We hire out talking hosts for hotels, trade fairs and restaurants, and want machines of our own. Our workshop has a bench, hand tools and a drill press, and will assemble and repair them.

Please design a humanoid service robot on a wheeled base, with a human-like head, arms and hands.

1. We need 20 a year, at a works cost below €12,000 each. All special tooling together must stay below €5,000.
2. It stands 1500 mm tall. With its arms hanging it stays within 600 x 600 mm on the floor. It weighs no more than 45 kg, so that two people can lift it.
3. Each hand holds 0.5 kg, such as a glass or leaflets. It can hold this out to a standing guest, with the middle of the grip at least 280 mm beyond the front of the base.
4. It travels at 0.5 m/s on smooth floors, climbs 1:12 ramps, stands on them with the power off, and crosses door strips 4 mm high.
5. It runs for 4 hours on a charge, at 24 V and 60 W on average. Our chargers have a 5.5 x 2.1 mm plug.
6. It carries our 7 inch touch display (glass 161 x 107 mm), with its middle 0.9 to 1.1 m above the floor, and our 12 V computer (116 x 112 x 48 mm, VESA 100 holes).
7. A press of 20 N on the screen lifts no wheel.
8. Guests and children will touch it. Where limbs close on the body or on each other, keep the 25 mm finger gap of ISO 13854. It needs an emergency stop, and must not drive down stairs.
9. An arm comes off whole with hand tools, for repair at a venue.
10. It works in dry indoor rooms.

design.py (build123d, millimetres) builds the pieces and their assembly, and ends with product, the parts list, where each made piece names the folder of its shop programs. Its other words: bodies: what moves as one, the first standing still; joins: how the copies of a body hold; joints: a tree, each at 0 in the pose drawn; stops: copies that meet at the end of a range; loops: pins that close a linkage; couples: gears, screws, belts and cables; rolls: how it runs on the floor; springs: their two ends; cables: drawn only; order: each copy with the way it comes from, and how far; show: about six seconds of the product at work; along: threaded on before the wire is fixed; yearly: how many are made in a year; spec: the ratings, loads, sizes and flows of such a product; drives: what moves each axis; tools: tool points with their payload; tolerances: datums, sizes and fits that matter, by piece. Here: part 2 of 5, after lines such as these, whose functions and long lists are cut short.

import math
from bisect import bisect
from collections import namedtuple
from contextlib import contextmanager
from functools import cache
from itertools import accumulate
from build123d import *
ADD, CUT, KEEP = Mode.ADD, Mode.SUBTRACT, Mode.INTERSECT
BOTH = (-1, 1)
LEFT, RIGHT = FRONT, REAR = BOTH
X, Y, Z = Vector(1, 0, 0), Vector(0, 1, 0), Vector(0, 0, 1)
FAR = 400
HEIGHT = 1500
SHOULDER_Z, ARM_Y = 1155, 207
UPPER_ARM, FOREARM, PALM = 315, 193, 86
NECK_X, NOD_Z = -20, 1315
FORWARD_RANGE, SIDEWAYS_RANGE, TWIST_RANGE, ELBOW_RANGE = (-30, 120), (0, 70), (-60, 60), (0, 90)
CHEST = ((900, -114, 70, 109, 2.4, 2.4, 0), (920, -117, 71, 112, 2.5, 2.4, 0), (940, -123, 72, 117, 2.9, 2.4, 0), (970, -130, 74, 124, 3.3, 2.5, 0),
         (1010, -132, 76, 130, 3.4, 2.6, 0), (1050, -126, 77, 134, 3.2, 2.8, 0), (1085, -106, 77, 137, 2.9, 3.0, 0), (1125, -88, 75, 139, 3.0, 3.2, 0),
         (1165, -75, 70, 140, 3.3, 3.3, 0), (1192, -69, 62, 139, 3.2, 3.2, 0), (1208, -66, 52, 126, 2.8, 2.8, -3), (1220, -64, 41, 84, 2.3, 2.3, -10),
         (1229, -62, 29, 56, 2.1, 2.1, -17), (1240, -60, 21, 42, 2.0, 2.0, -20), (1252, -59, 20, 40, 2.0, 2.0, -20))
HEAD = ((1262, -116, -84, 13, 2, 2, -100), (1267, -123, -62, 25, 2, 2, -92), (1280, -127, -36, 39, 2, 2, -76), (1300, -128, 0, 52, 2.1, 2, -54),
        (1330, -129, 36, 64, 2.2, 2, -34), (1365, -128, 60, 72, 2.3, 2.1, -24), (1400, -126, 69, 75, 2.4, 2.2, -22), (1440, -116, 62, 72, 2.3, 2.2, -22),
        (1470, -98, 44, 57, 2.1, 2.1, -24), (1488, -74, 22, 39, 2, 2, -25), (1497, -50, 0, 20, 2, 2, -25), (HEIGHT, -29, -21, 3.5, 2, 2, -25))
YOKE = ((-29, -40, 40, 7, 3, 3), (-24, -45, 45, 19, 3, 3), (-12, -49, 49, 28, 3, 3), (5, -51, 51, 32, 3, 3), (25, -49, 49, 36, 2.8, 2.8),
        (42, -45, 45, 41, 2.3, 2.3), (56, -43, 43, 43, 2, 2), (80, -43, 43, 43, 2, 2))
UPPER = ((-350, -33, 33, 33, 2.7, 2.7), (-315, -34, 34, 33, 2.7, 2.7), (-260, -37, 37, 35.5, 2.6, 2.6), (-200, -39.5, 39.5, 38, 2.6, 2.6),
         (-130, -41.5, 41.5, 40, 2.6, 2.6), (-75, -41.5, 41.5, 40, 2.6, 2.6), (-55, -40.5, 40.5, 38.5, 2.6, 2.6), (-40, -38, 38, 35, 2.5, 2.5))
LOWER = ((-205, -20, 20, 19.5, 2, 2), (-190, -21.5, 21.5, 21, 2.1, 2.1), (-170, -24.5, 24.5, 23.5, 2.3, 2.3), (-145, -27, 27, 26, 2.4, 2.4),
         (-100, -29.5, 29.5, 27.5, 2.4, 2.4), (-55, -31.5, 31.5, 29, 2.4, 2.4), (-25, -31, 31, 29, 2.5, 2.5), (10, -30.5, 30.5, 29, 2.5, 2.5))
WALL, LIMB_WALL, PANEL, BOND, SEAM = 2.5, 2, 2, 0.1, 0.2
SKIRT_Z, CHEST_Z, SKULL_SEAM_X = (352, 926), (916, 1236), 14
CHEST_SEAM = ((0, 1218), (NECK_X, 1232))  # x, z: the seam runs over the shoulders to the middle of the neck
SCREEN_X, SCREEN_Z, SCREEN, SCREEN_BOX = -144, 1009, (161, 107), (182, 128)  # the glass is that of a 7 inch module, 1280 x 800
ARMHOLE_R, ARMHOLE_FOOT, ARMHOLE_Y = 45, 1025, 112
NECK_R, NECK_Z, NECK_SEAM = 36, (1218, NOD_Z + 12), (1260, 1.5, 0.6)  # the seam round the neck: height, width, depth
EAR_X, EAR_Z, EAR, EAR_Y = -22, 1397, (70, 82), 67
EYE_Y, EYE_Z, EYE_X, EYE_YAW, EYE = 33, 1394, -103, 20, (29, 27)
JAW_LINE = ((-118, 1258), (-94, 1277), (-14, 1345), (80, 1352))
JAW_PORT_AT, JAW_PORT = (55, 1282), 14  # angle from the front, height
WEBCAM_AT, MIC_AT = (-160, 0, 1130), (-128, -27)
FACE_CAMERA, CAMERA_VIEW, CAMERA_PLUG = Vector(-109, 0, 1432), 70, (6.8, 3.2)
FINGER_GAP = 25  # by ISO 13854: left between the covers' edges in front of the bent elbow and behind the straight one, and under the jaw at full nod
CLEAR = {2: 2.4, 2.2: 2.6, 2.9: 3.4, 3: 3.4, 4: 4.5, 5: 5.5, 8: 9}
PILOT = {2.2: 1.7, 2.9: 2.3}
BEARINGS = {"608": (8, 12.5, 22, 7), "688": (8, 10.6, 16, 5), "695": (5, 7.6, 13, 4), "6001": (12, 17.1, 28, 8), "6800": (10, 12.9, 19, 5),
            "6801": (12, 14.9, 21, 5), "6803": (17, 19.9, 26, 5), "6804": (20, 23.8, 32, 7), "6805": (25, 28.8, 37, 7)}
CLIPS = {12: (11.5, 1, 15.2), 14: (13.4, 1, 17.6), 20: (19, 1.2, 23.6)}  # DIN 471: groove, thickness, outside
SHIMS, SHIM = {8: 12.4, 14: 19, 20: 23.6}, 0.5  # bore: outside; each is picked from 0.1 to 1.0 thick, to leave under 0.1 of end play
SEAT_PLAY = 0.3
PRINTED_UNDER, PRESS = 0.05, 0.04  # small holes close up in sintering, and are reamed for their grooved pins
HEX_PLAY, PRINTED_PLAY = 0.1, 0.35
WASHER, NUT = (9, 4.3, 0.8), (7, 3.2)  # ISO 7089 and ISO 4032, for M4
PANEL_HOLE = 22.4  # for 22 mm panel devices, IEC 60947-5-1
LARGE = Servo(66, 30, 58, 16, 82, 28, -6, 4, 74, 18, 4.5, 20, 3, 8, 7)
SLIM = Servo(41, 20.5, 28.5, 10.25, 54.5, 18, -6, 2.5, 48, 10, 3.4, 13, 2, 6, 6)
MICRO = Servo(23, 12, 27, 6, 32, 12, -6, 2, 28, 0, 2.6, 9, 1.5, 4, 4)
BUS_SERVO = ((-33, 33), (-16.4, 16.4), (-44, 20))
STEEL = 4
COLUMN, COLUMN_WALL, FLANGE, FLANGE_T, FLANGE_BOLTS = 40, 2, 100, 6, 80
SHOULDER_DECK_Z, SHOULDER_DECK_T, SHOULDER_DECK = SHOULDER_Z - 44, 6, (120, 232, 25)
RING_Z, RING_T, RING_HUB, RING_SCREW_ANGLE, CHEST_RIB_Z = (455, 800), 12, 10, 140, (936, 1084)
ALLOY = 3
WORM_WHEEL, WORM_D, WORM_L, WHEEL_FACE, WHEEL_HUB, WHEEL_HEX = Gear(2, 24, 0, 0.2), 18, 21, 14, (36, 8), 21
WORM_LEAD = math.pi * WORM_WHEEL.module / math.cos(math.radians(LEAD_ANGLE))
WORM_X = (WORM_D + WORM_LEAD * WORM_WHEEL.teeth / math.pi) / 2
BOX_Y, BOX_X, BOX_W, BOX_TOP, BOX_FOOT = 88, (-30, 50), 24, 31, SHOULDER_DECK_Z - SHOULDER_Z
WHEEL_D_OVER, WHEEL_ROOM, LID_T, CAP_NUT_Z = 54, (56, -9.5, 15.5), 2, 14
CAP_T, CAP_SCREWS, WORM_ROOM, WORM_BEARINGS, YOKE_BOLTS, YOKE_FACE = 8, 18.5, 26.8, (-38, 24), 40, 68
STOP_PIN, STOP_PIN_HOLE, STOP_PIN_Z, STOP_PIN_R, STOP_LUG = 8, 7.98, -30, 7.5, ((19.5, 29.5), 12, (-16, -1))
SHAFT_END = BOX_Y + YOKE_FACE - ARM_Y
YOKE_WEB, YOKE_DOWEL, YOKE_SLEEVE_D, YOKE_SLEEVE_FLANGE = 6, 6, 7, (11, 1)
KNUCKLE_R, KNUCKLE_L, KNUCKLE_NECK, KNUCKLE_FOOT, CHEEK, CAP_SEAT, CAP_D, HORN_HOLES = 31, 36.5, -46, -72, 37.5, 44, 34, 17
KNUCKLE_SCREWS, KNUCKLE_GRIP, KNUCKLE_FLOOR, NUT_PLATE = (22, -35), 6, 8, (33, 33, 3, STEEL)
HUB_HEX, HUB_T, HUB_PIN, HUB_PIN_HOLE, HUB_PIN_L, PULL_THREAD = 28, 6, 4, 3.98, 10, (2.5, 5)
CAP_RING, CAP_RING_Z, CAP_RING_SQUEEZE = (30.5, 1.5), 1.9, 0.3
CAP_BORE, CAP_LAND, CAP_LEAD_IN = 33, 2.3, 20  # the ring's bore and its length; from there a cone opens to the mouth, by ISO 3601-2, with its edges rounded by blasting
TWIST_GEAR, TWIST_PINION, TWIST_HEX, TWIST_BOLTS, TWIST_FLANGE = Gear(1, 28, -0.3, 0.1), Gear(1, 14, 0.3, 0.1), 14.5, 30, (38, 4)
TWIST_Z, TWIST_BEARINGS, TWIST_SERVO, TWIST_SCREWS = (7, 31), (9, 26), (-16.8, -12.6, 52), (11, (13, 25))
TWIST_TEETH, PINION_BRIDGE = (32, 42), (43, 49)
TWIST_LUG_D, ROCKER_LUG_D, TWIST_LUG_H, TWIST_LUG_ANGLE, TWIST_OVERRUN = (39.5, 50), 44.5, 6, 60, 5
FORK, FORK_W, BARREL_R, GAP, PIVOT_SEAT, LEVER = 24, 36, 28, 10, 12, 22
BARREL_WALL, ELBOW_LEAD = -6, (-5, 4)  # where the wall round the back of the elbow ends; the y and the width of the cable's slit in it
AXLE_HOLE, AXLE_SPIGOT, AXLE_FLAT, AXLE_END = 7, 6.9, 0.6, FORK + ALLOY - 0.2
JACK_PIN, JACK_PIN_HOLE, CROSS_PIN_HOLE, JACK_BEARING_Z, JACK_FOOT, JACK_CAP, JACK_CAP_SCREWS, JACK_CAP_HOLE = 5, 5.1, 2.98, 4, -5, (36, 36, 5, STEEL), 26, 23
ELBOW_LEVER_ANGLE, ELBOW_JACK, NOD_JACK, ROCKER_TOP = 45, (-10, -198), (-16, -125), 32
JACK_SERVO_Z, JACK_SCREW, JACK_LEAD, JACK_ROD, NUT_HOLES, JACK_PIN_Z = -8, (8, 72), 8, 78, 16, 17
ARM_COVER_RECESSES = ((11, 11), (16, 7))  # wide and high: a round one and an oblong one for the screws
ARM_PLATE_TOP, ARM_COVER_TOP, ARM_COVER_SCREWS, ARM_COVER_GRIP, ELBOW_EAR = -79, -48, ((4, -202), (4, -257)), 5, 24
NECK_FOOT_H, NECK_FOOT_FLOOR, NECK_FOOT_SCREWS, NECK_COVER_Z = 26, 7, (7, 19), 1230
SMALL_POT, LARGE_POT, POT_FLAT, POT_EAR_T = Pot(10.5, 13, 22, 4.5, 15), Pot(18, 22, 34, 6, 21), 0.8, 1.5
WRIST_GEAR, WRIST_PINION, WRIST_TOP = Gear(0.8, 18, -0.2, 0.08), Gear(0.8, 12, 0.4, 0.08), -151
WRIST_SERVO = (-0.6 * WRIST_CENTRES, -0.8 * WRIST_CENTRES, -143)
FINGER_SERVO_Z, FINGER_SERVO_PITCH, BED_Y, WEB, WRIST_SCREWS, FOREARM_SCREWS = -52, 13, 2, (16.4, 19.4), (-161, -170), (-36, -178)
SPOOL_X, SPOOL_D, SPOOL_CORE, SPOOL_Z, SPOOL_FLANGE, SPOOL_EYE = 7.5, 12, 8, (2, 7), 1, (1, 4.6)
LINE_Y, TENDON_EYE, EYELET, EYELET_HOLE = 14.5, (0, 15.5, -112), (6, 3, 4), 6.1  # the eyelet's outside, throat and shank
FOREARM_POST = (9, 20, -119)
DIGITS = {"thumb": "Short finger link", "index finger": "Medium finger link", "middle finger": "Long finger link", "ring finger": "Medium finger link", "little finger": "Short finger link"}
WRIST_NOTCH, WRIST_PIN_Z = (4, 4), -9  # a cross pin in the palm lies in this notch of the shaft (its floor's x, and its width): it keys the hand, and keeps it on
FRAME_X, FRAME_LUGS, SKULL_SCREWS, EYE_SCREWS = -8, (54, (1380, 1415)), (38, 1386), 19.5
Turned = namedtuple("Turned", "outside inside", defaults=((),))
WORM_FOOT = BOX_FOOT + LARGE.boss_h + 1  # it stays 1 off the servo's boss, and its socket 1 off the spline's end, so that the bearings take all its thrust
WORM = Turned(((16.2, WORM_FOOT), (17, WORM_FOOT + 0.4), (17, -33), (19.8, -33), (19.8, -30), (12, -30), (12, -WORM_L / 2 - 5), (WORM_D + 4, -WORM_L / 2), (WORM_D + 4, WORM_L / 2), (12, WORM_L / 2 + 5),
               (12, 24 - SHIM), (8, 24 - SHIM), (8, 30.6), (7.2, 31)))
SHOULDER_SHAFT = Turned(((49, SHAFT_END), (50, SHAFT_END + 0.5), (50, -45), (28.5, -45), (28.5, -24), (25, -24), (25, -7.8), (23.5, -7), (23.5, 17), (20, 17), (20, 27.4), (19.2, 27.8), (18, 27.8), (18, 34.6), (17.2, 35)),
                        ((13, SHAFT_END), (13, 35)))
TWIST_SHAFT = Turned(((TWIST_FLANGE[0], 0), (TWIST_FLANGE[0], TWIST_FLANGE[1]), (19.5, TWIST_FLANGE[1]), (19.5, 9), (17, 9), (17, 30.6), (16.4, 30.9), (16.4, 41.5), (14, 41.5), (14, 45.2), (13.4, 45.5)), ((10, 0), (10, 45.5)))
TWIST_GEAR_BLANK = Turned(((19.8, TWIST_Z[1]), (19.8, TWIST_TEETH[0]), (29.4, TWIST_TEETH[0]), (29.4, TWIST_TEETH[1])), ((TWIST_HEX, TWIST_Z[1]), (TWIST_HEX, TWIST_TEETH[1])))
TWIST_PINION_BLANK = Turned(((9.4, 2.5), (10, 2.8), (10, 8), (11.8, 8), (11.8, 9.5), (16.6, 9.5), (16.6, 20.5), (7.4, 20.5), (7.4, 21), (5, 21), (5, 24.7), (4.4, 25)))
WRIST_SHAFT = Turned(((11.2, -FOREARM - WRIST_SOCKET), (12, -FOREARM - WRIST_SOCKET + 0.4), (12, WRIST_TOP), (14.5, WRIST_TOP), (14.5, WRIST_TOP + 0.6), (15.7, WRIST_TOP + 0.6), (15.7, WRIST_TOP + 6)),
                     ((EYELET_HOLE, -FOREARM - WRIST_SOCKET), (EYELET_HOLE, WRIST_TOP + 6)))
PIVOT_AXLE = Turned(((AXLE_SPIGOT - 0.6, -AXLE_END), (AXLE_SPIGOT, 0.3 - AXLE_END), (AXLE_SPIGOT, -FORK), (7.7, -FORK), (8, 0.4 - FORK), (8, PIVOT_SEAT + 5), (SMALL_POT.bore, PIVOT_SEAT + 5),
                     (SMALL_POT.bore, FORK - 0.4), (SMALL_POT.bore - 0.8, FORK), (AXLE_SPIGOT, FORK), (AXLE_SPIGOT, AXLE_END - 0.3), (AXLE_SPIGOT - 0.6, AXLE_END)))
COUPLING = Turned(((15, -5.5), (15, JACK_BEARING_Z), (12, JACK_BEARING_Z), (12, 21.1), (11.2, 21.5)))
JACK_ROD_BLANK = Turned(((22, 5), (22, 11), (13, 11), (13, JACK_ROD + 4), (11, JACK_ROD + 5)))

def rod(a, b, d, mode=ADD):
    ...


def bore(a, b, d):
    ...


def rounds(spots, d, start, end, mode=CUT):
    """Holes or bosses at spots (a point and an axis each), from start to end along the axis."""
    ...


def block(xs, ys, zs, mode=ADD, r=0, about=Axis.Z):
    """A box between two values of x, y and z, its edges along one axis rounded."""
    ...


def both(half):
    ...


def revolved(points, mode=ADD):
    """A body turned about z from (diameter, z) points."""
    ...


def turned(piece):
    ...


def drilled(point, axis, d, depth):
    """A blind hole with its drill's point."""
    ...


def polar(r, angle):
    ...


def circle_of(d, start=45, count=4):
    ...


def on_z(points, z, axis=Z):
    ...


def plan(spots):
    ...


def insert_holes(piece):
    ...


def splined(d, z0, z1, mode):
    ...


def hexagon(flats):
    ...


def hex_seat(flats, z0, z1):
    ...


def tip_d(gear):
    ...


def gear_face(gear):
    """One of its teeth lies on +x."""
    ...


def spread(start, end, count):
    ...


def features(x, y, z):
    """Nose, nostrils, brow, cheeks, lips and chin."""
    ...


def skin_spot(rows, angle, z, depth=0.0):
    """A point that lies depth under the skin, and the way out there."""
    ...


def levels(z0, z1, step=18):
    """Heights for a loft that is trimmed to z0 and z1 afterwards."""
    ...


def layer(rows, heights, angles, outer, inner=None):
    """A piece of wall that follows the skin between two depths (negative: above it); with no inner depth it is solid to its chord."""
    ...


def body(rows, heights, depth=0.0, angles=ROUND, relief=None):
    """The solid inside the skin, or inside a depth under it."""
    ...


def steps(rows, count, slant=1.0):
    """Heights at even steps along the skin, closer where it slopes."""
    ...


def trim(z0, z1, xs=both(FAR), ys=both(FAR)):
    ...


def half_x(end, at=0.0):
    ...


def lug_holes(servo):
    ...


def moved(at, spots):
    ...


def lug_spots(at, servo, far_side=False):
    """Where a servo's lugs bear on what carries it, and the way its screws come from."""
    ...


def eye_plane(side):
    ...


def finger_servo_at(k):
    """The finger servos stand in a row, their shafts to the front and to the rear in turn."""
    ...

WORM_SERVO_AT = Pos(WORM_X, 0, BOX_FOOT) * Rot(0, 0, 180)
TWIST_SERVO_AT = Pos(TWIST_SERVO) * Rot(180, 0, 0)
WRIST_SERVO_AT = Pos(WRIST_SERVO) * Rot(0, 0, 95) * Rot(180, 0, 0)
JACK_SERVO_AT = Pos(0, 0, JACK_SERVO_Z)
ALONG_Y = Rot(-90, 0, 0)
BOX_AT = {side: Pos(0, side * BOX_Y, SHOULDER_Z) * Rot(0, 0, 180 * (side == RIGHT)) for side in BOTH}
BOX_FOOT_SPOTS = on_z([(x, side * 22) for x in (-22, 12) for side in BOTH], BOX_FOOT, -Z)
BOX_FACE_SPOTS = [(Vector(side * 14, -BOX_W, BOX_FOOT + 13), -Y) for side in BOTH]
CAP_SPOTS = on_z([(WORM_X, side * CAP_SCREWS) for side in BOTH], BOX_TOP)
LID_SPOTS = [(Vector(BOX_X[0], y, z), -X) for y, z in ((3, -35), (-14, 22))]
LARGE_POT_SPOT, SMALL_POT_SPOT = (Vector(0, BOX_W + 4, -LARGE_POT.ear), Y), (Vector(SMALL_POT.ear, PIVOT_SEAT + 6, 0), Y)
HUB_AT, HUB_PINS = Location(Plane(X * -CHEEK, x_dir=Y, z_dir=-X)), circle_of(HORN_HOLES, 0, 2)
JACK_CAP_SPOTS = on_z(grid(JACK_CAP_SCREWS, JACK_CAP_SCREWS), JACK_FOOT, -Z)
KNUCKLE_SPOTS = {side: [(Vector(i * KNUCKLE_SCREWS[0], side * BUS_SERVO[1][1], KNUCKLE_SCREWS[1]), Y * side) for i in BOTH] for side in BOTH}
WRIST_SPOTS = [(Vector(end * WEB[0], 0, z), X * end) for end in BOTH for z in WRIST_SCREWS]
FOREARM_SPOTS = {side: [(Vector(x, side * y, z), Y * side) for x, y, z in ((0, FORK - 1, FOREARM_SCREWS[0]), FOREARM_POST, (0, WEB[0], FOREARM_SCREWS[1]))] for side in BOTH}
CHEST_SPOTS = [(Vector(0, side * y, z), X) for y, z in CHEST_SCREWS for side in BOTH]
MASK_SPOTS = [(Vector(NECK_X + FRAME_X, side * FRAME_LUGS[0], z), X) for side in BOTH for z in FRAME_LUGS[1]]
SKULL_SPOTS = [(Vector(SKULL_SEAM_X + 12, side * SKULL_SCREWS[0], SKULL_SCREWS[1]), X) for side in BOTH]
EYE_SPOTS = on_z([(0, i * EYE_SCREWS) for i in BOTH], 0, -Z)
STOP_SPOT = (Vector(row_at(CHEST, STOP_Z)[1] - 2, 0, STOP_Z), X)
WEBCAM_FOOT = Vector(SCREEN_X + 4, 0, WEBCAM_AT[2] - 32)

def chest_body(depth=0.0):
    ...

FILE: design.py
def armhole(gap=0.0):
    with BuildSketch(Plane.XZ) as outline:
        with Locations((0, SHOULDER_Z)):
            Circle(ARMHOLE_R - gap)
            Rectangle(2 * (ARMHOLE_R - gap), SHOULDER_Z - ARMHOLE_FOOT - gap, align=(Align.CENTER, Align.MAX))
        fillet(outline.vertices().group_by(Axis.Y)[0], 32 - gap)
    return outline.sketch


def screen_box(inset):
    with BuildSketch(Plane.YZ.offset(SCREEN_X + (7 if inset else 0))) as near:
        with Locations((0, SCREEN_Z)):
            RectangleRounded(SCREEN_BOX[0] + 2 - 2 * inset if inset else SCREEN_BOX[0], SCREEN_BOX[1] - 2 * inset, 8 - inset)
    with BuildSketch(Plane.YZ.offset(SCREEN_X + 56 + 2 * inset)) as far:
        with Locations((0, SCREEN_Z + 4)):
            RectangleRounded(SCREEN_BOX[0] + 18 - 2 * inset, SCREEN_BOX[1] + 16 - 2 * inset, 26 - inset)
    return Solid.make_loft([near.sketch.wires()[0], far.sketch.wires()[0]])


def chest_openings(end):
    seam = [(x + 2 * SEAM * (end == REAR), z) for x, z in ((0, CHEST_Z[0]), *CHEST_SEAM, (NECK_X, CHEST_Z[1]))]
    with BuildSketch(Plane.XZ) as side_view:
        Polygon(*[*seam, (end * FAR, CHEST_Z[1]), (end * FAR, CHEST_Z[0])][::-end], align=None)
    extrude(side_view.sketch, amount=FAR, both=True, mode=KEEP)
    for side in BOTH:
        extrude(Pos(0, side * ARMHOLE_Y, 0) * armhole(), amount=50, dir=Y * side, mode=CUT)
    bore((NECK_X, 0, NECK_Z[0] - 2), (NECK_X, 0, HEIGHT), 2 * NECK_R + 1)


@cache
def make_chest_shell():
    top = SCREEN_Z + SCREEN_BOX[1] / 2
    with BuildPart() as shell:
        add(chest_body())
        add(screen_box(0))
        block((SCREEN_X - 8, SCREEN_X + 22), both(16), (top + 6, WEBCAM_FOOT.Z), r=7)  # the camera's pedestal
        block((SCREEN_X + 3, SCREEN_X + 50), both(38), (top - 3, top + 18), r=12)
        add(chest_body(WALL), mode=CUT)
        add(screen_box(WALL), mode=CUT)
        with BuildPart():  # ribs that straddle the column, and lugs for the back shell
            for z in CHEST_RIB_Z:
                block((-FAR, -8), both(COLUMN / 2 + 5), (z - 5, z + 5))
            block((-FAR, -COLUMN), both(17), (CHEST_RIB_Z[0] - 6, CHEST_RIB_Z[1] + 6), CUT)
            for point, axis in CHEST_SPOTS:
                block((-12, 0), (point.Y - math.copysign(5, point.Y), point.Y + math.copysign(20, point.Y)), (point.Z - 5, point.Z + (5 if point.Z < SCREEN_Z else 25)))
            add(chest_body(WALL / 2), mode=KEEP)
            block(both(COLUMN / 2), both(COLUMN / 2 + 0.2), (0, HEIGHT), CUT)
        chest_openings(FRONT)
        with BuildSketch(Plane.YZ.offset(SCREEN_X)):
            with Locations((0, SCREEN_Z)):
                RectangleRounded(SCREEN[0] + 0.6, SCREEN[1] + 0.6, 2)
        extrude(amount=8, mode=CUT)
        bore((*MIC_AT, top - 6), (*MIC_AT, top + 19), 10.1)
        bore(WEBCAM_FOOT + X * 11, WEBCAM_FOOT + X * 11 - Z * 30, 8)  # the camera's plug passes
        insert_holes("Chest shell")
    return shell.part


@cache
def make_back_shell():
    """The whole back is."""
    with BuildPart() as shell:
        add(chest_body())
        add(chest_body(WALL), mode=CUT)
        with BuildPart():
            rounds(CHEST_SPOTS, 11, 0, 80, ADD)
            rounds([STOP_SPOT], 46, -4, 10, ADD)
            add(chest_body(WALL / 2), mode=KEEP)
        chest_openings(REAR)
        rounds(CHEST_SPOTS, 7.5, 0, 1, ADD)
        rounds(CHEST_SPOTS, 4, -1, 5)
        rounds(CHEST_SPOTS, 7, 4, 90)
        rounds([STOP_SPOT], PANEL_HOLE, -6, 5)
        rounds([STOP_SPOT], 34, 0, 8)
    return shell.part


@cache
def make_armhole_plate(side):
    """It fills the armhole under the shoulder."""
    spots = moved(BOX_AT[side], BOX_FACE_SPOTS)
    face, z = side * (BOX_Y + BOX_W), spots[0][0].Z
    with BuildPart() as plate:
        add(layer(CHEST, levels(ARMHOLE_FOOT, SHOULDER_Z, 14), spread(side * 95 - 42, side * 95 + 42, 15), 0.5, 0.5 + WALL))
        extrude(armhole(1.5), amount=FAR, both=True, mode=KEEP)
        bore((0, -FAR, SHOULDER_Z), (0, FAR, SHOULDER_Z), 2 * ARMHOLE_R)
        trim(0, SHOULDER_Z - 22)
        block(both(20), (face, face + side * 4), (z - 4.5, z + 6))  # its bracket
        block(both(20), (face + side * 3, face + side * 9), (z - 8, z - 3.5))
        block(both(20), (face + side * 6, face + side * 9), (SHOULDER_DECK_Z - 14, z - 3.5))
        block(both(20), (face + side * 6, face + side * 22.5), (SHOULDER_DECK_Z - 14, SHOULDER_DECK_Z - 10))
        rounds(spots, CLEAR[3], -1, 5)
    return plate.part


@cache
def make_neck_cover():
    """One half; its origin is the nod axis, about which its top is a ball."""
    foot, top, screw = NECK_Z[0] - NOD_Z, NECK_Z[1] - NOD_Z, [(Vector(0, FORK + ALLOY, NECK_COVER_Z - NOD_Z), Y)]
    with BuildPart() as cover:
        with BuildSketch(Plane.XZ):
            with BuildLine():
                outer = CenterArc((0, 0), NECK_R, 0, math.degrees(math.asin(top / NECK_R)))
                inner = CenterArc((0, 0), NECK_R - LIMB_WALL, 0, math.degrees(math.asin(top / (NECK_R - LIMB_WALL))))
                Line(outer @ 1, inner @ 1)
                Polyline(outer @ 0, (NECK_R, foot), (NECK_R - LIMB_WALL, foot), inner @ 0)
            make_face()
        revolve(axis=Axis.Z, revolution_arc=180)
        z, width, depth = NECK_SEAM
        revolved([(2 * (NECK_R + out), z - NOD_Z + up) for out, up in ((-depth, 0), (1, 0), (1, width), (-depth, width))], CUT)
        block(both(FAR), (SEAM, FAR), both(FAR), KEEP)
        block(both(12), (FORK + ALLOY, NECK_R - 3.5), (foot + 4, foot + 20))
        rounds(screw, 12, 0, NECK_R - FORK - ALLOY - 1.2, ADD)
        rounds(screw, CLEAR[3], -1, 6)
        rounds(screw, 6.5, ARM_COVER_GRIP, 20)
    return cover.part


# ================================================================ head
FACE_ANGLES = tuple(180 * (0.22 * s + 0.78 * s * abs(s) ** 1.3) for s in spread(-1, 1, 61)[:-1])


def head_room(depth):
    return body(HEAD, steps(HEAD, 30), depth, spread(180, 540, 41)[:-1])


def head_wall():
    """The head's wall, open underneath for the neck in every pose."""
    add(body(HEAD, steps(HEAD, 84, 0.7), 0.0, FACE_ANGLES, features))
    add(head_room(WALL), mode=CUT)
    with BuildSketch(Plane.XZ) as jaw:
        Polygon(*JAW_LINE, (JAW_LINE[-1][0], JAW_LINE[0][1]), align=None)
        fillet(jaw.vertices().sort_by(Axis.Y)[2:-1], 22)
    extrude(jaw.sketch, amount=FAR, both=True, mode=CUT)


def ear_at(side):
    return Location(Plane((EAR_X, side * EAR_Y, EAR_Z), x_dir=Z, z_dir=Y * side))


@cache
def make_face_mask():
    with BuildPart() as mask:
        head_wall()
        trim(0, HEIGHT + 1, half_x(FRONT, SKULL_SEAM_X))
        with BuildPart():  # pads for the eyes, ears and camera, and lugs for the frame
            for side in BOTH:
                with BuildSketch(eye_plane(side)):
                    RectangleRounded(EYE[0] + 7, 2 * EYE_SCREWS + 8, 5)
                extrude(amount=30)
                with BuildSketch(Plane(ear_at(side)).offset(-3)):
                    Ellipse(EAR[1] / 2 + 2, EAR[0] / 2 - 0.5)
                extrude(amount=15)
            for point, axis in MASK_SPOTS:
                block((point.X - 9, point.X), (point.Y - math.copysign(5, point.Y), math.copysign(EAR_Y, point.Y)), (point.Z - 5, point.Z + 5))
            rod(FACE_CAMERA, FACE_CAMERA - X * 20, 16)
            add(head_room(WALL / 2), mode=KEEP)
        for side in BOTH:
            with BuildSketch(eye_plane(side).offset(-1)):
                RectangleRounded(*EYE, 8)
            extrude(amount=35, mode=CUT)
            rounds(moved(Location(eye_plane(side)), EYE_SPOTS), PILOT[2.2], -5.5, 0)
            with BuildSketch(Plane(ear_at(side))):
                Ellipse(EAR[1] / 2 - 1.5, EAR[0] / 2 - 2.5)
            extrude(amount=15, mode=CUT)
        rounds([skin_spot(HEAD, side * JAW_PORT_AT[0], JAW_PORT_AT[1]) for side in BOTH], JAW_PORT, -WALL - 3, 4)  # air ports in the jaw
        bore(FACE_CAMERA, FACE_CAMERA - X * 6, 10.1)
        add(Plane(FACE_CAMERA - X * 6, z_dir=-X) * Solid.make_cone(1.5, 1.5 + 10 * math.tan(math.radians(CAMERA_VIEW / 2)), 10), mode=CUT)
        insert_holes("Face mask")
    return mask.part


@cache
def make_skull():
    with BuildPart() as skull:
        head_wall()
        trim(0, HEIGHT + 1, half_x(REAR, SKULL_SEAM_X + 1.5))
        with BuildPart():
            rounds(SKULL_SPOTS, 11, 0, 50, ADD)
            add(head_room(WALL / 2), mode=KEEP)
        rounds(SKULL_SPOTS, CLEAR[3], -1, 5)
        rounds(SKULL_SPOTS, 7, 4, 60)
        for side in BOTH:  # vent slots fan out behind each ear
            with BuildSketch(Plane.XZ.offset(-side * 28)):
                for angle in (6, 21, 36, 49):
                    inner = (SKULL_SEAM_X + 7 - EAR_X) / math.cos(math.radians(angle))
                    with Locations(Pos(EAR_X, EAR_Z) * Rot(0, 0, angle) * Pos(inner + 11, 0)):
                        SlotOverall(22, 5)
            extrude(amount=-side * 60, mode=CUT)
    return skull.part


@cache
def make_ear_disc():
    """Its origin is its seat in the mask, where it is bonded, and its long axis is x."""
    with BuildPart() as ear:
        with BuildSketch():
            Ellipse(EAR[1] / 2 - 2, EAR[0] / 2 - 3)
        extrude(amount=8.5)
        for z, less in ((8.5, 0), (11, 1.5), (13.5, 7), (15, 16), (15.5, 24)):
            with BuildSketch(Plane.XY.offset(z)):
                Ellipse(EAR[1] / 2 - less, EAR[0] / 2 - less)
        loft()
        with BuildSketch():  # hollow behind
            Ellipse(EAR[1] / 2 - 5, EAR[0] / 2 - 6)
            Rectangle(EAR[1], 10, mode=CUT)
        extrude(amount=9, mode=CUT)
    return ear.part


# ================================================================ shoulder
# The seats in printed pieces: bearing, the middle of the seat's mouth, the way out, and depth
PIVOT_SEATS = [("688", Y * side * (PIVOT_SEAT + 6), Y * side, 6) for side in BOTH]
SEATS = {
    "Worm box": [("6805", -Y * BOX_W, -Y, 7), ("6804", Y * BOX_W, Y, 7), ("6803", Vector(WORM_X, 0, WORM_BEARINGS[0] + 6), Z, 6)],
    "Worm cap": [("608", Vector(WORM_X, 0, WORM_BEARINGS[1]), -Z, 7)],
    "Shoulder yoke": [("688", X * CAP_SEAT, X, 5)],
    "Twist housing": [("6803", Z * TWIST_Z[0], -Z, TWIST_BEARINGS[0] + 5 - TWIST_Z[0]), ("6803", Z * TWIST_Z[1], Z, TWIST_Z[1] - TWIST_BEARINGS[1]),
                      ("695", Vector(*TWIST_SERVO[:2], TWIST_Z[1]), Z, 4), ("6800", Vector(*TWIST_SERVO[:2], PINION_BRIDGE[1]), Z, PINION_BRIDGE[1] - TWIST_Z[1])],
    "Jack cradle": [("6001", Z * (JACK_BEARING_Z + 8), Z, 8)],
    "Forearm frame": PIVOT_SEATS,
    "Neck rocker": PIVOT_SEATS,
    "Wrist housing": [("6801", Z * WRIST_TOP, Z, 5), ("6801", Z * (1 - FOREARM), -Z, 5)],
}


def bearing_seats(piece):
    for name, mouth, out, depth in SEATS[piece]:
        d = BEARINGS[name][2] + SEAT_PLAY
        bore(mouth, mouth - out * depth, d)
        add(Plane(mouth, z_dir=-out) * Solid.make_cone(d / 2 + 0.4, d / 2, 0.4), mode=CUT)


@cache
def make_worm_box():
    """Its origin is the middle of the worm wheel."""
    with BuildPart() as box:
        block(BOX_X, both(BOX_W), (BOX_FOOT, BOX_TOP), r=5)
        xs, height, zs = STOP_LUG
        for end in BOTH:  # the shaft's pin meets these just beyond the joint's range
            block([end * x for x in xs], (-BOX_W - height, 5 - BOX_W), zs, r=2, about=Axis.Y)
        room, near, far = WHEEL_ROOM
        with BuildSketch(Plane.XZ.offset(-far)):  # the wheel's room, which is packed with grease and shut by the lid
            Circle(room / 2)
            Rectangle(room, room, align=(Align.MAX, Align.CENTER))
        extrude(amount=far - near, mode=CUT)
        rounds(LID_SPOTS, PILOT[2.2], -7, 0)
        rounds(CAP_SPOTS, CLEAR[4], CAP_NUT_Z - BOX_TOP - 9, 0)
        with BuildSketch(Plane.XY.offset(CAP_NUT_Z)):  # slots for the cap's nuts
            for side in BOTH:
                with Locations((WORM_X, side * CAP_SCREWS)):
                    Polygon(*hexagon(NUT[0] + 0.2), align=None)
                with Locations((WORM_X, side * (CAP_SCREWS + 4))):
                    Rectangle(NUT[0] + 0.2, 8)
        extrude(amount=-NUT[1] - PRINTED_PLAY, mode=CUT)
        for name, side in (("6805", -1), ("6804", 1)):
            bore((0, 0, 0), Y * side * BOX_W, BEARINGS[name][2] - 3)
        bore((WORM_X, 0, BOX_TOP), (WORM_X, 0, WORM_BEARINGS[0] + 6), WORM_ROOM)
        bearing_seats("Worm box")
        bore((WORM_X, 0, BOX_FOOT), (WORM_X, 0, 0), 22.5)
        rounds(BOX_FOOT_SPOTS, 9, -8, 0, ADD)
        rounds(on_z(plan(lug_spots(WORM_SERVO_AT, LARGE)), BOX_FOOT), 5.5, 0, 1.5)  # room for the tips of the servo's screws
        rounds([LARGE_POT_SPOT], 6, BOX_W - LARGE_POT_SPOT[0].Y, 0, ADD)
        rounds([LARGE_POT_SPOT], PILOT[2.2], -7, 0)
        insert_holes("Worm box")
    return box.part


@cache
def make_worm_lid():
    """It keeps the grease in the worm box."""
    room, near, far = WHEEL_ROOM
    with BuildPart() as lid:
        block((BOX_X[0] - LID_T, BOX_X[0]), both(BOX_W - 5), (BOX_FOOT + 4, BOX_TOP), r=3, about=Axis.X)
        block((BOX_X[0], BOX_X[0] + 1.5), (near + 0.3, far - 0.3), both(room / 2 - 0.3), r=1, about=Axis.X)
        rounds(LID_SPOTS, CLEAR[2.2], 0, LID_T)
    return lid.part


@cache
def make_worm_cap():
    """It holds the worm's upper bearing and takes its thrust."""
    top = WORM_BEARINGS[1] + BEARINGS["608"][3]
    with BuildPart() as cap:
        with BuildSketch(Plane.XY.offset(BOX_TOP)):
            with Locations((WORM_X, 0)):
                SlotOverall(2 * CAP_SCREWS + 11, 14, rotation=90)
                Circle(15)
        extrude(amount=CAP_T)
        rod((WORM_X, 0, WORM_BEARINGS[1]), (WORM_X, 0, BOX_TOP), WORM_ROOM - PRINTED_PLAY)
        bearing_seats("Worm cap")
        bore((WORM_X, 0, top), (WORM_X, 0, top + 1.5), 18)
        rounds(CAP_SPOTS, CLEAR[4], 0, CAP_T)
        rounds(CAP_SPOTS, 8.4, CAP_T - 2, CAP_T)
    return cap.part


WORM_ROOT = WORM_D - 2.5 * WORM_WHEEL.module
WORM_GROOVE = WORM_LEAD / 2 - 2.5 * WORM_WHEEL.module * math.tan(math.radians(20))


@cache
def make_worm():
    rise = 3 * WORM_WHEEL.module
    wide = WORM_GROOVE / 2 + rise * math.tan(math.radians(20)) * 0.8
    with BuildPart() as groove:
        with BuildSketch(Plane.XZ):
            Polygon((WORM_ROOT / 2, -WORM_GROOVE / 2), (WORM_ROOT / 2 + 0.8 * rise, -wide), (WORM_ROOT / 2 + 0.8 * rise, wide), (WORM_ROOT / 2, WORM_GROOVE / 2), align=None)
        sweep(path=Edge.make_helix(WORM_LEAD, WORM_LEAD, WORM_D / 2), is_frenet=True)
    with BuildPart() as worm:
        turned(WORM)
        for k in range(-3, 3):
            add(Pos(0, 0, k * WORM_LEAD) * groove.part, mode=CUT)
        drilled(Z * WORM_FOOT, -Z, LARGE.spline - 0.7, 10)
        splined(LARGE.spline, WORM_FOOT, WORM_FOOT + LARGE.spline_h, CUT)
    return worm.part


WHEEL_SET_Z = WHEEL_FACE / 2 + WHEEL_HUB[1] / 2
THROAT_R, WORM_TIP_R, ROOT_CLEAR = WORM_D / 2 - WORM_WHEEL.module, WORM_D / 2 + WORM_WHEEL.module, 0.7


def mesh_point(side, z, u):
    """Where the wheel's flank, z from its middle plane, touches the worm's thread, u from the worm's axis."""
    r, flank = math.hypot(u, z), math.tan(math.radians(20))
    thread = side * (WORM_LEAD / 4 + WORM_WHEEL.backlash / 2 - (r - WORM_D / 2) * flank) + WORM_LEAD * math.atan2(z, u) / math.tau
    along = (u - WORM_D / 2) / (side * flank * u / r + WORM_LEAD * z / r ** 2 / math.tau)
    return Vector(WORM_X - u, along, z).rotate(Axis.Z, math.degrees((thread - along) / (WORM_X - WORM_D / 2)))


def wheel_gap(z):
    """The gap on +x between two teeth, so far from the middle plane: it wraps round the worm, and has a full round root."""
    tip = math.sqrt(WORM_TIP_R ** 2 - z ** 2)
    ends = {side: next(u for u in spread(tip, tip - 5, 251) if math.hypot(*tuple(mesh_point(side, z, u))[:2]) > WHEEL_D_OVER / 2 + 0.5) for side in BOTH}
    a, b = ([mesh_point(side, z, u) for u in spread(tip, ends[side], 5)] for side in BOTH)
    root = Vector(*polar(WORM_X - tip - ROOT_CLEAR, math.degrees(math.atan2((a[0] + b[0]).Y, (a[0] + b[0]).X))), z)
    round_root = Edge.make_three_point_arc(b[0], root, a[0]).positions(spread(0, 1, 7))
    return Wire([Edge.make_line(a[-1], b[-1]), *(Edge.make_spline(points, parameters=list(range(len(points)))) for points in (b[::-1], round_root, a))])


@cache
def make_worm_wheel():
    gap = Solid.make_loft([wheel_gap(z) for z in spread(*both(WHEEL_FACE / 2 + 0.2), 9)])
    with BuildPart() as wheel:
        Cylinder(WHEEL_D_OVER / 2, WHEEL_FACE)
        Torus(WORM_X, THROAT_R, mode=CUT)
        for first in (0, 1):
            add([Rot(0, 0, (k + 0.5) * 360 / WORM_WHEEL.teeth) * gap for k in range(first, WORM_WHEEL.teeth, 2)], mode=CUT)
        rod(Z * WHEEL_FACE / 2, Z * (WHEEL_FACE / 2 + WHEEL_HUB[1]), WHEEL_HUB[0])
        with BuildSketch():
            Polygon(*hexagon(WHEEL_HEX), align=None)
        extrude(amount=WHEEL_FACE / 2 + WHEEL_HUB[1], both=True, mode=CUT)
        bore((0, 0, WHEEL_SET_Z), (-WHEEL_HUB[0], 0, WHEEL_SET_Z), 4)
    return wheel.part


SHOULDER_CLIP_Z, TWIST_CLIP_Z, JACK_CLIP_Z = BOX_W + SHIM, TWIST_GEAR_BLANK.outside[-1][1] + SHIM, JACK_BEARING_Z + BEARINGS["6001"][3]
# One hole for each arm: its pin stands upright in the middle of the range
STOP_PIN_WAYS = {side: Vector(polar(1, side * sum(FORWARD_RANGE) / 2 - 90)) for side in BOTH}
YOKE_DOWELS = circle_of(YOKE_BOLTS, 0, 2)
STOP_PIN_SPOTS = {side: (way * STOP_PIN_R + Z * STOP_PIN_Z, way) for side, way in STOP_PIN_WAYS.items()}


def clip_groove(size, z):
    groove, t, outside = CLIPS[size]
    revolved([(groove, z), (outside, z), (outside, z + t + 0.1), (groove, z + t + 0.1)], CUT)


def flat(d, z0, z1, depth=POT_FLAT):
    block((d / 2 - depth, d), both(d), (z0, z1), CUT)


@cache
def make_shoulder_shaft():
    """Hollow for the arm's cable."""
    with BuildPart() as shaft:
        turned(SHOULDER_SHAFT)
        hex_seat(WHEEL_HEX, -WHEEL_FACE / 2, BOX_W - BEARINGS["6804"][3])
        clip_groove(20, SHOULDER_CLIP_Z)
        flat(LARGE_POT.bore, *(z for d, z in SHOULDER_SHAFT.outside[-3::2]))
        rounds(on_z(circle_of(YOKE_BOLTS), SHAFT_END), 4, 0, 6)
        rounds(on_z(YOKE_DOWELS, SHAFT_END), YOKE_DOWEL, 0, 6)
        rounds(STOP_PIN_SPOTS.values(), STOP_PIN_HOLE, -3, 10)
    return shaft.part


YOKE_SPOTS = [(Vector(x, YOKE_FACE, z), -Y) for x, z in circle_of(YOKE_BOLTS)]
YOKE_DOWEL_SPOTS = [(Vector(x, YOKE_FACE, z), Y) for x, z in YOKE_DOWELS]


@cache
def make_shoulder_yoke():
    """Its origin is where the shoulder's axes cross; the chest lies toward +y."""
    with BuildPart() as yoke:
        add(ALONG_Y * body(YOKE, steps(YOKE, 20), 0.0, spread(90, 450, 33)[:-1]))
        with BuildSketch(Plane.YZ):  # the knuckle's room, under a hood
            Circle(KNUCKLE_R + 1)
            Polygon((-FAR, -FAR), (KNUCKLE_R + 1, -FAR), (KNUCKLE_R + 1, 0), (18, 0), (18, FAR), (-FAR, FAR), align=None)
        extrude(amount=CHEEK, both=True, mode=CUT)
        bore(Y * 15, Y * (YOKE_FACE - YOKE_WEB), 54)
        bore(Y * YOKE_FACE, Y * (YOKE_FACE + 4), SHOULDER_SHAFT.outside[1][0] + 0.2)
        bore(Y * (YOKE_FACE + 4), Y * FAR, 80)
        bore((0, 0, 0), Y * YOKE_FACE, 20)
        rounds(YOKE_SPOTS, YOKE_SLEEVE_D + SEAT_PLAY, 0, YOKE_WEB)
        rounds(YOKE_DOWEL_SPOTS, YOKE_DOWEL - PRINTED_UNDER, -YOKE_WEB, 0)
        lead_in = (CAP_D - CAP_BORE) / 2 / math.tan(math.radians(CAP_LEAD_IN))
        with BuildPart(mode=Mode.PRIVATE) as seat:  # a cap's seat, with the lead-in for its O-ring
            revolved([(0, 0), (CAP_BORE, 0), (CAP_BORE, CAP_LAND), (CAP_D, CAP_LAND + lead_in), (CAP_D, FAR), (0, FAR)])
        for end in BOTH:
            add(Plane(X * end * CAP_SEAT, z_dir=X * end) * seat.part, mode=CUT)
        with BuildSketch(Plane(HUB_AT)):  # the hub's seat
            Polygon(*hexagon(HUB_HEX + SEAT_PLAY), align=None)
        extrude(amount=CAP_SEAT - CHEEK, mode=CUT)
        bearing_seats("Shoulder yoke")
        bore((0, 0, 0), X * CAP_SEAT, 13)
    return yoke.part

@cache
def make_yoke_hub():
    """Bonded into the yoke's cheek."""
    with BuildPart() as hub:
        hex_prism(HUB_HEX, 0, HUB_T)
        cut_holes("Yoke hub")
    return hub.part


@cache
def make_shoulder_cap():
    """An O-ring holds it, so that it comes off for the screws behind it."""
    r, spigot, groove = (CAP_D - PRINTED_PLAY) / 2, (CAP_BORE - PRINTED_PLAY) / 2, CAP_BORE - 2 * (CAP_RING[1] - CAP_RING_SQUEEZE)
    with BuildPart() as cap:
        with BuildSketch(Plane.XZ):
            with BuildLine():
                dome = TangentArc((0, 8), (r, 4), tangent=(1, 0))
                Polyline(dome @ 1, (spigot, CAP_RING_Z + 1), (spigot, 0.4), (spigot - 0.4, 0), (13, 0), (13, 3), (8, 4.5), (0, 4.5), dome @ 0)
            make_face()
        revolve(axis=Axis.Z)
        revolved([(groove, CAP_RING_Z - 1), (CAP_D, CAP_RING_Z - 1), (CAP_D, CAP_RING_Z + 1), (groove, CAP_RING_Z + 1)], CUT)
        block((r - 1, r), both(2), (CAP_RING_Z, 8), CUT)
    return cap.part


def twist_lugs(plane, angle, outside=TWIST_LUG_D[1]):
    """A twist module's end stops: two lugs opposite each other, which stand on the plane round the shaft's flange.."""
    inside, arc = TWIST_LUG_D[0], 90 - TWIST_RANGE[1] - TWIST_OVERRUN
    with BuildPart(mode=Mode.PRIVATE) as lug:
        with BuildSketch(Plane.XZ) as section, Locations((inside / 2, 0)):
            Rectangle((outside - inside) / 2, TWIST_LUG_H, align=Align.MIN)
        revolve(section.sketch, Axis.Z, arc)
    add([plane * Rot(0, 0, angle - arc / 2 + turn) * lug.part for turn in (0, 180)])


@cache
def make_knuckle(side):
    """Half of the upper arm's head, which holds the sideways servo; the inner half is on +y."""
    xs, ys, zs = BUS_SERVO
    with BuildPart() as knuckle:
        with BuildSketch(Plane.YZ):
            Circle(KNUCKLE_R)
            Rectangle(2 * KNUCKLE_R, -KNUCKLE_NECK, align=(Align.CENTER, Align.MAX))
        extrude(amount=KNUCKLE_L, both=True)
        fillet([e for e in knuckle.edges() if abs(e.center().X) > KNUCKLE_L - 1 and e.center().Z > KNUCKLE_NECK + 1], 7)
        rod(Z * KNUCKLE_NECK, Z * KNUCKLE_FOOT, 62)
        twist_lugs(Plane(Z * KNUCKLE_FOOT, x_dir=X, z_dir=-Z), TWIST_LUG_ANGLE + 90)
        block(both(FAR), (side * BOND, side * FAR), both(FAR), KEEP)
        block(both(xs[1] + 0.15), ys, (zs[0] - 0.15, zs[1] + 0.15), CUT)
        floor, slot = KNUCKLE_FOOT + KNUCKLE_FLOOR, (NUT_PLATE[0] + PRINTED_PLAY) / 2
        block(both(slot), both(slot), (floor, floor + STEEL + PRINTED_PLAY), CUT)  # the nut plate lies here, and the arm hangs on it
        block(both(14), both(KNUCKLE_R - 4), (floor + STEEL, 4), CUT, r=6)
        rounds(on_z(circle_of(TWIST_BOLTS), KNUCKLE_FOOT), CLEAR[3], 0, KNUCKLE_FLOOR)
        bore((0, 0, 0), -X * FAR, 26)
        bore((0, 0, 0), X * FAR, 9)
        revolved([(0, KNUCKLE_FOOT), (12, KNUCKLE_FOOT), (18, floor), (0, floor)], CUT)
        if side > 0:  # the cable's slot
            with BuildSketch(Plane.YZ):
                Polygon((ys[1], -12), (FAR, -12), polar(FAR, 58), (ys[1], 22), align=None)
            extrude(amount=6.5, both=True, mode=CUT)
        rounds(KNUCKLE_SPOTS[side], CLEAR[3], -1, KNUCKLE_GRIP)
        rounds(KNUCKLE_SPOTS[side], 6.5, KNUCKLE_GRIP, 30)
    return knuckle.part


@cache
def make_turned(piece):
    with BuildPart() as part:
        turned(piece)
    return part.part


# ================================================================ twist module, in both upper arms and in the head
@cache
def make_twist_shaft():
    with BuildPart() as shaft:
        turned(TWIST_SHAFT)
        hex_seat(TWIST_HEX, TWIST_Z[1], TWIST_CLIP_Z)
        clip_groove(14, TWIST_CLIP_Z)
        rounds(on_z(circle_of(TWIST_BOLTS), 0), CLEAR[3], 0, TWIST_FLANGE[1])
    return shaft.part


@cache
def make_twist_gear():
    with BuildPart() as gear:
        turned(TWIST_GEAR_BLANK)
        extrude(gear_face(TWIST_GEAR), amount=50, dir=Z, mode=KEEP)
        with BuildSketch():
            Polygon(*hexagon(TWIST_HEX), align=None)
        extrude(amount=50, mode=CUT)
    return gear.part


@cache
def make_twist_pinion():
    foot = TWIST_PINION_BLANK.outside[0][1]
    with BuildPart() as pinion:
        turned(TWIST_PINION_BLANK)
        extrude(gear_face(TWIST_PINION), amount=50, dir=Z, mode=KEEP)
        drilled(Z * foot, -Z, SLIM.spline - 0.7, 8)
        splined(SLIM.spline, foot, foot + SLIM.spline_h, CUT)
    return pinion.part


def pinion_blank(gear, servo):
    """On the servo's own axes: it starts just clear of the boss."""
    z0, z1 = servo.boss_h + 0.3, servo.boss_h + servo.spline_h * 1.5
    return Turned(((tip_d(gear), z0), (tip_d(gear), z1)), ((servo.spline - 0.7, z0), (servo.spline - 0.7, z1)))


@cache
def make_pinion(gear, servo):
    (d, z0), (d, z1) = pinion_blank(gear, servo).outside
    with BuildPart() as pinion:
        extrude(Pos(0, 0, z0) * gear_face(gear), amount=z1 - z0, dir=Z)
        splined(servo.spline, z0, z1, CUT)
    return pinion.part


def servo_posts(at, servo, down_to, width, pilot):
    """Two posts under a servo's lugs, which reach down_to beyond its top face."""
    with BuildPart(mode=Mode.PRIVATE) as posts:
        middle = servo.length / 2 - servo.shaft_in
        for end in BOTH:
            block((middle + end * (servo.length / 2 + 0.25), middle + end * servo.lug_length / 2), both(width / 2), (servo.lug_z, down_to), r=1.5)
        rounds(on_z(lug_holes(servo), servo.lug_z, -Z), pilot, -8, 0)
    add(at * posts.part)


@cache
def make_twist_housing():
    """A bridge over the gear holds the pinion's second bearing; the gear and the bearing under it go in from the open side, the pinion with both its bearings from above."""
    x, y, z = TWIST_SERVO
    with BuildPart() as housing:
        block((-FORK_W / 2, 21), both(FORK), TWIST_Z, r=3)
        twist_lugs(Plane.XY.offset(TWIST_Z[0] - TWIST_LUG_H), TWIST_LUG_ANGLE)
        block((x - 17, 0), (y - 9, y + 9), (TWIST_Z[1] - 10, PINION_BRIDGE[1]), r=1.5)
        block((x - 10, 21), (-FORK, y + 9), (TWIST_Z[1] - 10, PINION_BRIDGE[1]), r=3)
        rod((x, y, TWIST_Z[1] - 10), (x, y, PINION_BRIDGE[1]), BEARINGS["6800"][2] + 3.6)  # a full wall round the pinion's room
        servo_posts(TWIST_SERVO_AT, SLIM, z - PINION_BRIDGE[1], SLIM.lug_width, PILOT[2.9])
        bore(Z * TWIST_Z[1], Z * PINION_BRIDGE[0], tip_d(TWIST_GEAR) + 2)
        bore(Z * TWIST_Z[1], Z * PINION_BRIDGE[1], SHIMS[14] + 1)
        bore((x, y, TWIST_Z[1]), (x, y, TWIST_Z[1] - 5), 10)
        bearing_seats("Twist housing")
        bore((0, 0, 0), Z * TWIST_Z[1], 23)
        insert_holes("Twist housing")
    return housing.part


# ================================================================ screw jack and pivot, in both elbows and in the neck
TRUNNION_SPOTS, TRUNNION_DEPTH = [(Y * side * FORK, Y * side) for side in BOTH], FORK - 8


@cache
def make_jack_cradle():
    """Its origin is the trunnion; the screw runs along z. The bearing pushes on the shoulder under it, and pulls on the steel cap."""
    with BuildPart() as cradle:
        block((-17, SLIM.lug_length - 17), both(9), (JACK_FOOT, 0), r=1.5)
        block(both(JACK_CAP[0] / 2), both(JACK_CAP[1] / 2), (JACK_FOOT, JACK_CLIP_Z), r=JACK_CAP[2])
        rod(-Y * (FORK - 0.3), Y * (FORK - 0.3), 14)
        block(both(FAR), both(SLIM.width / 2 + 1), (JACK_FOOT - 2, JACK_FOOT), CUT)
        servo_posts(JACK_SERVO_AT, SLIM, -JACK_SERVO_Z - 4, SLIM.lug_width, PILOT[2.9])
        bearing_seats("Jack cradle")
        bore(Z * (JACK_BEARING_Z - 0.5), Z * JACK_CLIP_Z, JACK_CAP_HOLE)
        bore(Z * JACK_FOOT, Z * JACK_CLIP_Z, 17)
        rounds(JACK_CAP_SPOTS, CLEAR[3], JACK_FOOT - JACK_CLIP_Z, 0)
        rounds(TRUNNION_SPOTS, JACK_PIN - PRINTED_UNDER, -TRUNNION_DEPTH, 0)
    return cradle.part


@cache
def make_jack_coupling():
    foot, top = COUPLING.outside[0][1], COUPLING.outside[-1][1]
    with BuildPart() as coupling:
        turned(COUPLING)
        drilled(Z * foot, -Z, SLIM.spline - 0.7, 8)
        splined(SLIM.spline, foot, foot + SLIM.spline_h, CUT)
        bore(Z * JACK_SCREW[0], Z * top, 8)
        bore((-10, 0, JACK_PIN_Z), (10, 0, JACK_PIN_Z), CROSS_PIN_HOLE)
        clip_groove(12, JACK_CLIP_Z)
    return coupling.part


ROD_BORE = (10.5, 50)


@cache
def make_jack_rod():
    """Its origin is the far end of the nut."""
    foot = JACK_ROD_BLANK.outside[0][1]
    with BuildPart() as jack_rod:
        turned(JACK_ROD_BLANK)
        drilled(Z * foot, -Z, *ROD_BORE)
        rounds(on_z(circle_of(NUT_HOLES, 0, 2), foot), 3, 0, 6)
        bore((0, -10, JACK_ROD), (0, 10, JACK_ROD), JACK_PIN_HOLE)
    return jack_rod.part


AXLE_TAP = (4, 9, 13)  # thread, its depth, the drill's depth


@cache
def make_pivot_axle():
    """Its spigots carry the joint's load into the plates, and their flats hold the potentiometer's zero."""
    with BuildPart() as axle:
        turned(PIVOT_AXLE)
        flat(SMALL_POT.bore, PIVOT_SEAT + 6, FORK)
        for end in BOTH:
            flat(AXLE_SPIGOT, end * FORK, end * AXLE_END, AXLE_FLAT)
            drilled(Z * end * AXLE_END, Z * end, 3.3, AXLE_TAP[2])
            bore(Z * end * AXLE_END, Z * end * (AXLE_END - AXLE_TAP[1]), AXLE_TAP[0])
    return axle.part


def lever_at(angle):
    """The lever's pin, so far below straight ahead."""
    x, z = polar(LEVER, 180 + angle)
    return Vector(x, 0, z)


def pivot_seats(piece, pin, lead_angle):
    """Two bearing seats, the potentiometer's room with a groove for its lead, and the hole of the lever's pin."""
    for side in BOTH:
        bore(Y * side * (PIVOT_SEAT + 6), Y * side * FORK, SMALL_POT.case + 1.5 if side > 0 else 19)
    bearing_seats(piece)
    bore(-Y * FORK, Y * FORK, 13)
    block((0, SMALL_POT.ear + 3.2), (PIVOT_SEAT + 6, FORK), both(3.2), CUT, r=3, about=Axis.Y)
    with BuildSketch(Plane.XZ.offset(-SMALL_POT_SPOT[0].Y - 1)) as groove:
        Rectangle(BARREL_R + 1, 3, rotation=180 + lead_angle, align=(Align.MIN, Align.CENTER))
    extrude(groove.sketch, amount=-6, mode=CUT)
    rounds([SMALL_POT_SPOT], PILOT[2.2], -7, 0)
    bore(pin - Y * FORK, pin + Y * FORK, JACK_PIN - PRINTED_UNDER)


def plate_holes(name):
    """The holes of an arm or neck plate: diameter, whether it is tapped, and places along x and z."""
    if name == "Arm plate":
        screws = [(i * TWIST_SCREWS[0], KNUCKLE_FOOT - z) for i in BOTH for z in TWIST_SCREWS[1]]
        return [(CLEAR[3], False, screws), (JACK_PIN_HOLE, False, [ELBOW_JACK]), (3, True, list(ARM_COVER_SCREWS))]
    screws = [(i * TWIST_SCREWS[0], SHOULDER_DECK_Z - NOD_Z + z) for i in BOTH for z in NECK_FOOT_SCREWS]
    return [(CLEAR[3], False, screws), (JACK_PIN_HOLE, False, [NOD_JACK]), (3, True, [(0, NECK_COVER_Z - NOD_Z)])]


@cache
def make_side_plate(name):
    """It lies flat as cut: its y is the robot's z."""
    pivot, end = (-UPPER_ARM, ARM_PLATE_TOP) if name == "Arm plate" else (0, SHOULDER_DECK_Z - NOD_Z)
    with BuildPart() as plate:
        with BuildSketch() as outline:
            with Locations((0, (pivot + end) / 2)):
                Rectangle(FORK_W, abs(end - pivot))
            with Locations((0, pivot)):
                Circle(FORK_W / 2)
                Circle(AXLE_HOLE / 2, mode=CUT)
            with Locations((AXLE_HOLE / 2 - AXLE_FLAT, pivot)):  # the hole's flat
                Rectangle(2, AXLE_HOLE, align=(Align.MIN, Align.CENTER))
            if name == "Neck plate":
                with Locations(NOD_JACK):
                    RectangleRounded(16, 24, 6)
            else:
                with Locations((0, -148), (0, -230), (0, -282)):  # lightening slots
                    SlotOverall(34, 14, rotation=90, mode=CUT)
            for d, tapped, points in plate_holes(name):
                with Locations(*points):
                    Circle(d / 2, mode=CUT)
        extrude(amount=ALLOY)
    return plate.part


CREASE_Z, ELBOW_HEM = FINGER_GAP / math.sqrt(2), 2


def limb_cover(rows, heights, side):
    add(layer(rows, heights, spread(side * 90 - 90, side * 90 + 90, 21), 0, LIMB_WALL))


def cover_recesses(side, start, more, mode):
    with BuildSketch(Plane.XZ.offset(-side * (FORK + ALLOY + start))) as outlines:
        for at, (width, height) in zip(ARM_COVER_SCREWS, ARM_COVER_RECESSES):
            with Locations(at):
                Circle((height + more) / 2) if width == height else SlotOverall(width + more, height + more)
    extrude(outlines.sketch, amount=20, dir=Y * side, mode=mode)


@cache
def make_upper_arm_cover(side):
    """The half on that side of y; both arms take the same two."""
    spots = [(Vector(x, side * (FORK + ALLOY), z), Y * side) for x, z in ARM_COVER_SCREWS]
    heights, elbow = spread(-350, -40, 22), -UPPER_ARM
    with BuildPart() as cover:
        limb_cover(UPPER, heights, side)
        with BuildPart():
            rounds(spots, 11, 0, 5, ADD)
            cover_recesses(side, ARM_COVER_GRIP - LIMB_WALL, 2 * LIMB_WALL, ADD)
            block(both(4), (side * (FORK + ALLOY), side * 50), (-125, -107))  # a rest on the arm plate
            add(body(UPPER, heights, LIMB_WALL / 2), mode=KEEP)
        with BuildSketch(Plane.XZ):  # it ends in an ear round the elbow
            Polygon((-60, elbow + 60 + CREASE_Z), (0, elbow + CREASE_Z), (0, elbow + ELBOW_HEM), (60, elbow + ELBOW_HEM), (60, ARM_COVER_TOP), (-60, ARM_COVER_TOP), align=None)
            with Locations((0, elbow)):
                Circle(ELBOW_EAR)
        extrude(amount=FAR, both=True, mode=KEEP)
        block(both(FAR), (side * SEAM, side * FAR), both(FAR), KEEP)
        rounds(spots, CLEAR[3], -1, ARM_COVER_GRIP)
        cover_recesses(side, ARM_COVER_GRIP, 0, CUT)
        bore((0, 0, elbow), (0, side * FAR, elbow), 10)
    return cover.part


# ================================================================ forearm and wrist
@cache
def make_forearm_frame():
    """Its origin is the elbow."""
    bed = (FINGER_SERVO_Z + 7, FINGER_SERVO_Z - 4 * FINGER_SERVO_PITCH - 7)
    with BuildPart() as frame:
        rod(-Y * (FORK - 1), Y * (FORK - 1), 2 * BARREL_R)
        chamfer(frame.edges().filter_by(GeomType.CIRCLE), 4)
        block(both(WEB[1] + 1), both(FORK - 1), (-15, bed[0] + 1), r=13)
        with BuildSketch(Plane.XZ):  # the gap for the jack's rod; the wall behind it reaches under the upper arm's covers in every pose
            Circle(BARREL_R - 2.5)
            Polygon((-40, -24), (-10, -24), (BARREL_WALL, 0), (BARREL_WALL, 40), (-40, 40), align=None)
        extrude(amount=GAP, both=True, mode=CUT)
        block((BARREL_WALL, 15), [ELBOW_LEAD[0] + y for y in both(ELBOW_LEAD[1] / 2)], (0, BARREL_R), CUT)
        block(both(WEB[1]), (BED_Y - 6, BED_Y), (bed[0] + 1, bed[1] - 5))
        for end in BOTH:
            block((end * WEB[0], end * WEB[1]), both(9), (-40, WRIST_SCREWS[1] - 4.5))
            block((end * WEB[0], end * (WEB[1] + 2)), both(9), (bed[0] + 5, bed[1] - 8))
        block(both(SPOOL_X + MICRO.shaft_in + (MICRO.lug_length - MICRO.length) / 2 + 0.4), (BED_Y, FAR), bed, CUT)
        for k in range(len(DIGITS)):
            z = finger_servo_at(k).position.Z
            block([(x - SPOOL_X) * (-1) ** k for x in (-MICRO.shaft_in - 0.25, MICRO.length - MICRO.shaft_in + 0.25)], both(FAR), (z - 7 + 0.3 * (k < 4), z + 7 - 0.3 * (k > 0)), CUT)
        x, y, z = FOREARM_POST
        rod((x, -y, z), (x, y, z), 8)
        block((x, WEB[1]), both(9), (z - 3, z + 3))
        x, y, z = TENDON_EYE
        block((x - 5.5, x + 5.5), (BED_Y, y + 5.5), (z - EYELET[2], z), r=2)
        bore(TENDON_EYE, (x, y, z - EYELET[2]), EYELET[0] + SEAT_PLAY)
        bore((12, -5, -15), (9, -9, bed[0] - 0.5), 7)
        pivot_seats("Forearm frame", lever_at(ELBOW_LEVER_ANGLE), ELBOW_LEVER_ANGLE - 90)
        for k in range(len(DIGITS)):
            rounds(lug_spots(finger_servo_at(k), MICRO, True), PILOT[2.2], -6, 0)
        rounds(WRIST_SPOTS, CLEAR[3], 0, WEB[1] - WEB[0])
        insert_holes("Forearm frame")
    return frame.part


@cache
def make_forearm_cover(side):
    heights, top = spread(-205, 10, 16), ELBOW_HEM - FINGER_GAP
    with BuildPart() as cover:
        limb_cover(LOWER, heights, side)
        with BuildPart():
            block((12, 50), (0, side * 50), (top - LIMB_WALL, top + 1))  # a lip closes round the frame behind the elbow
            block(both(WEB[1] + 1.5), both(FORK - 0.5), (top - 5, 0), CUT, r=13.5)
            rounds(FOREARM_SPOTS[side], 10, 0, 20, ADD)
            add(body(LOWER, heights, LIMB_WALL / 2), mode=KEEP)
        with BuildSketch(Plane.XZ):
            Polygon((-50, -50 - CREASE_Z), (0, -CREASE_Z), (0, top), (50, top), (50, 1 - FOREARM), (-50, 1 - FOREARM), align=None)
            Circle(BARREL_R + 0.6, mode=CUT)
        extrude(amount=FAR, both=True, mode=KEEP)
        block(both(FAR), (side * SEAM, side * FAR), both(FAR), KEEP)
        rounds(FOREARM_SPOTS[side], CLEAR[3], -1, 5)
        rounds(FOREARM_SPOTS[side], 6.5, 4, 20)
    return cover.part


@cache
def make_wrist_housing():
    x, y, z = WRIST_SERVO
    with BuildPart() as housing:
        rod(Z * WRIST_TOP, Z * (1 - FOREARM), 2 * WEB[0] + 3)
        block(both(WEB[0]), both(WEB[0]), both(FAR), KEEP)
        block((x - 3.5, x + 3.5), (y - 10.5, 0), (WRIST_TOP - 5, WRIST_TOP), r=1.5)
        servo_posts(WRIST_SERVO_AT, MICRO, z - WRIST_TOP, 7, PILOT[2.2])
        bore(Z * WRIST_TOP, Z * (z + 10), BEARINGS["6801"][2] + 1)
        bearing_seats("Wrist housing")
        bore(Z * WRIST_TOP, Z * -FOREARM, 18)
        insert_holes("Wrist housing")
    return housing.part


@cache
def make_wrist_shaft():
    """Hollow for the tendons, with its gear cut on its end."""
    with BuildPart() as shaft:
        turned(WRIST_SHAFT)
        extrude(Pos(0, 0, -FAR) * gear_face(WRIST_GEAR), amount=FAR, dir=Z, mode=KEEP)
        block((WRIST_NOTCH[0], FAR), both(FAR), [WRIST_PIN_Z - FOREARM + z for z in both(WRIST_NOTCH[1] / 2)], CUT)
    return shaft.part


@cache
def make_spool():
    """On the servo's own axes."""
    (foot, top), seat_z = SPOOL_Z, MICRO.boss_h + MICRO.spline_h
    with BuildPart() as spool:
        rod(Z * foot, Z * top, SPOOL_D)
        revolved([(SPOOL_CORE, foot + SPOOL_FLANGE), (SPOOL_D, foot + SPOOL_FLANGE), (SPOOL_D, top - SPOOL_FLANGE), (SPOOL_CORE, top - SPOOL_FLANGE)], CUT)
        splined(MICRO.spline, foot, seat_z, CUT)
        bore(Z * seat_z, Z * top, CLEAR[2])
        rounds(on_z([(SPOOL_EYE[1], 0)], top), SPOOL_EYE[0], -SPOOL_FLANGE, 0)  # the line's knot lies behind this hole
    return spool.part
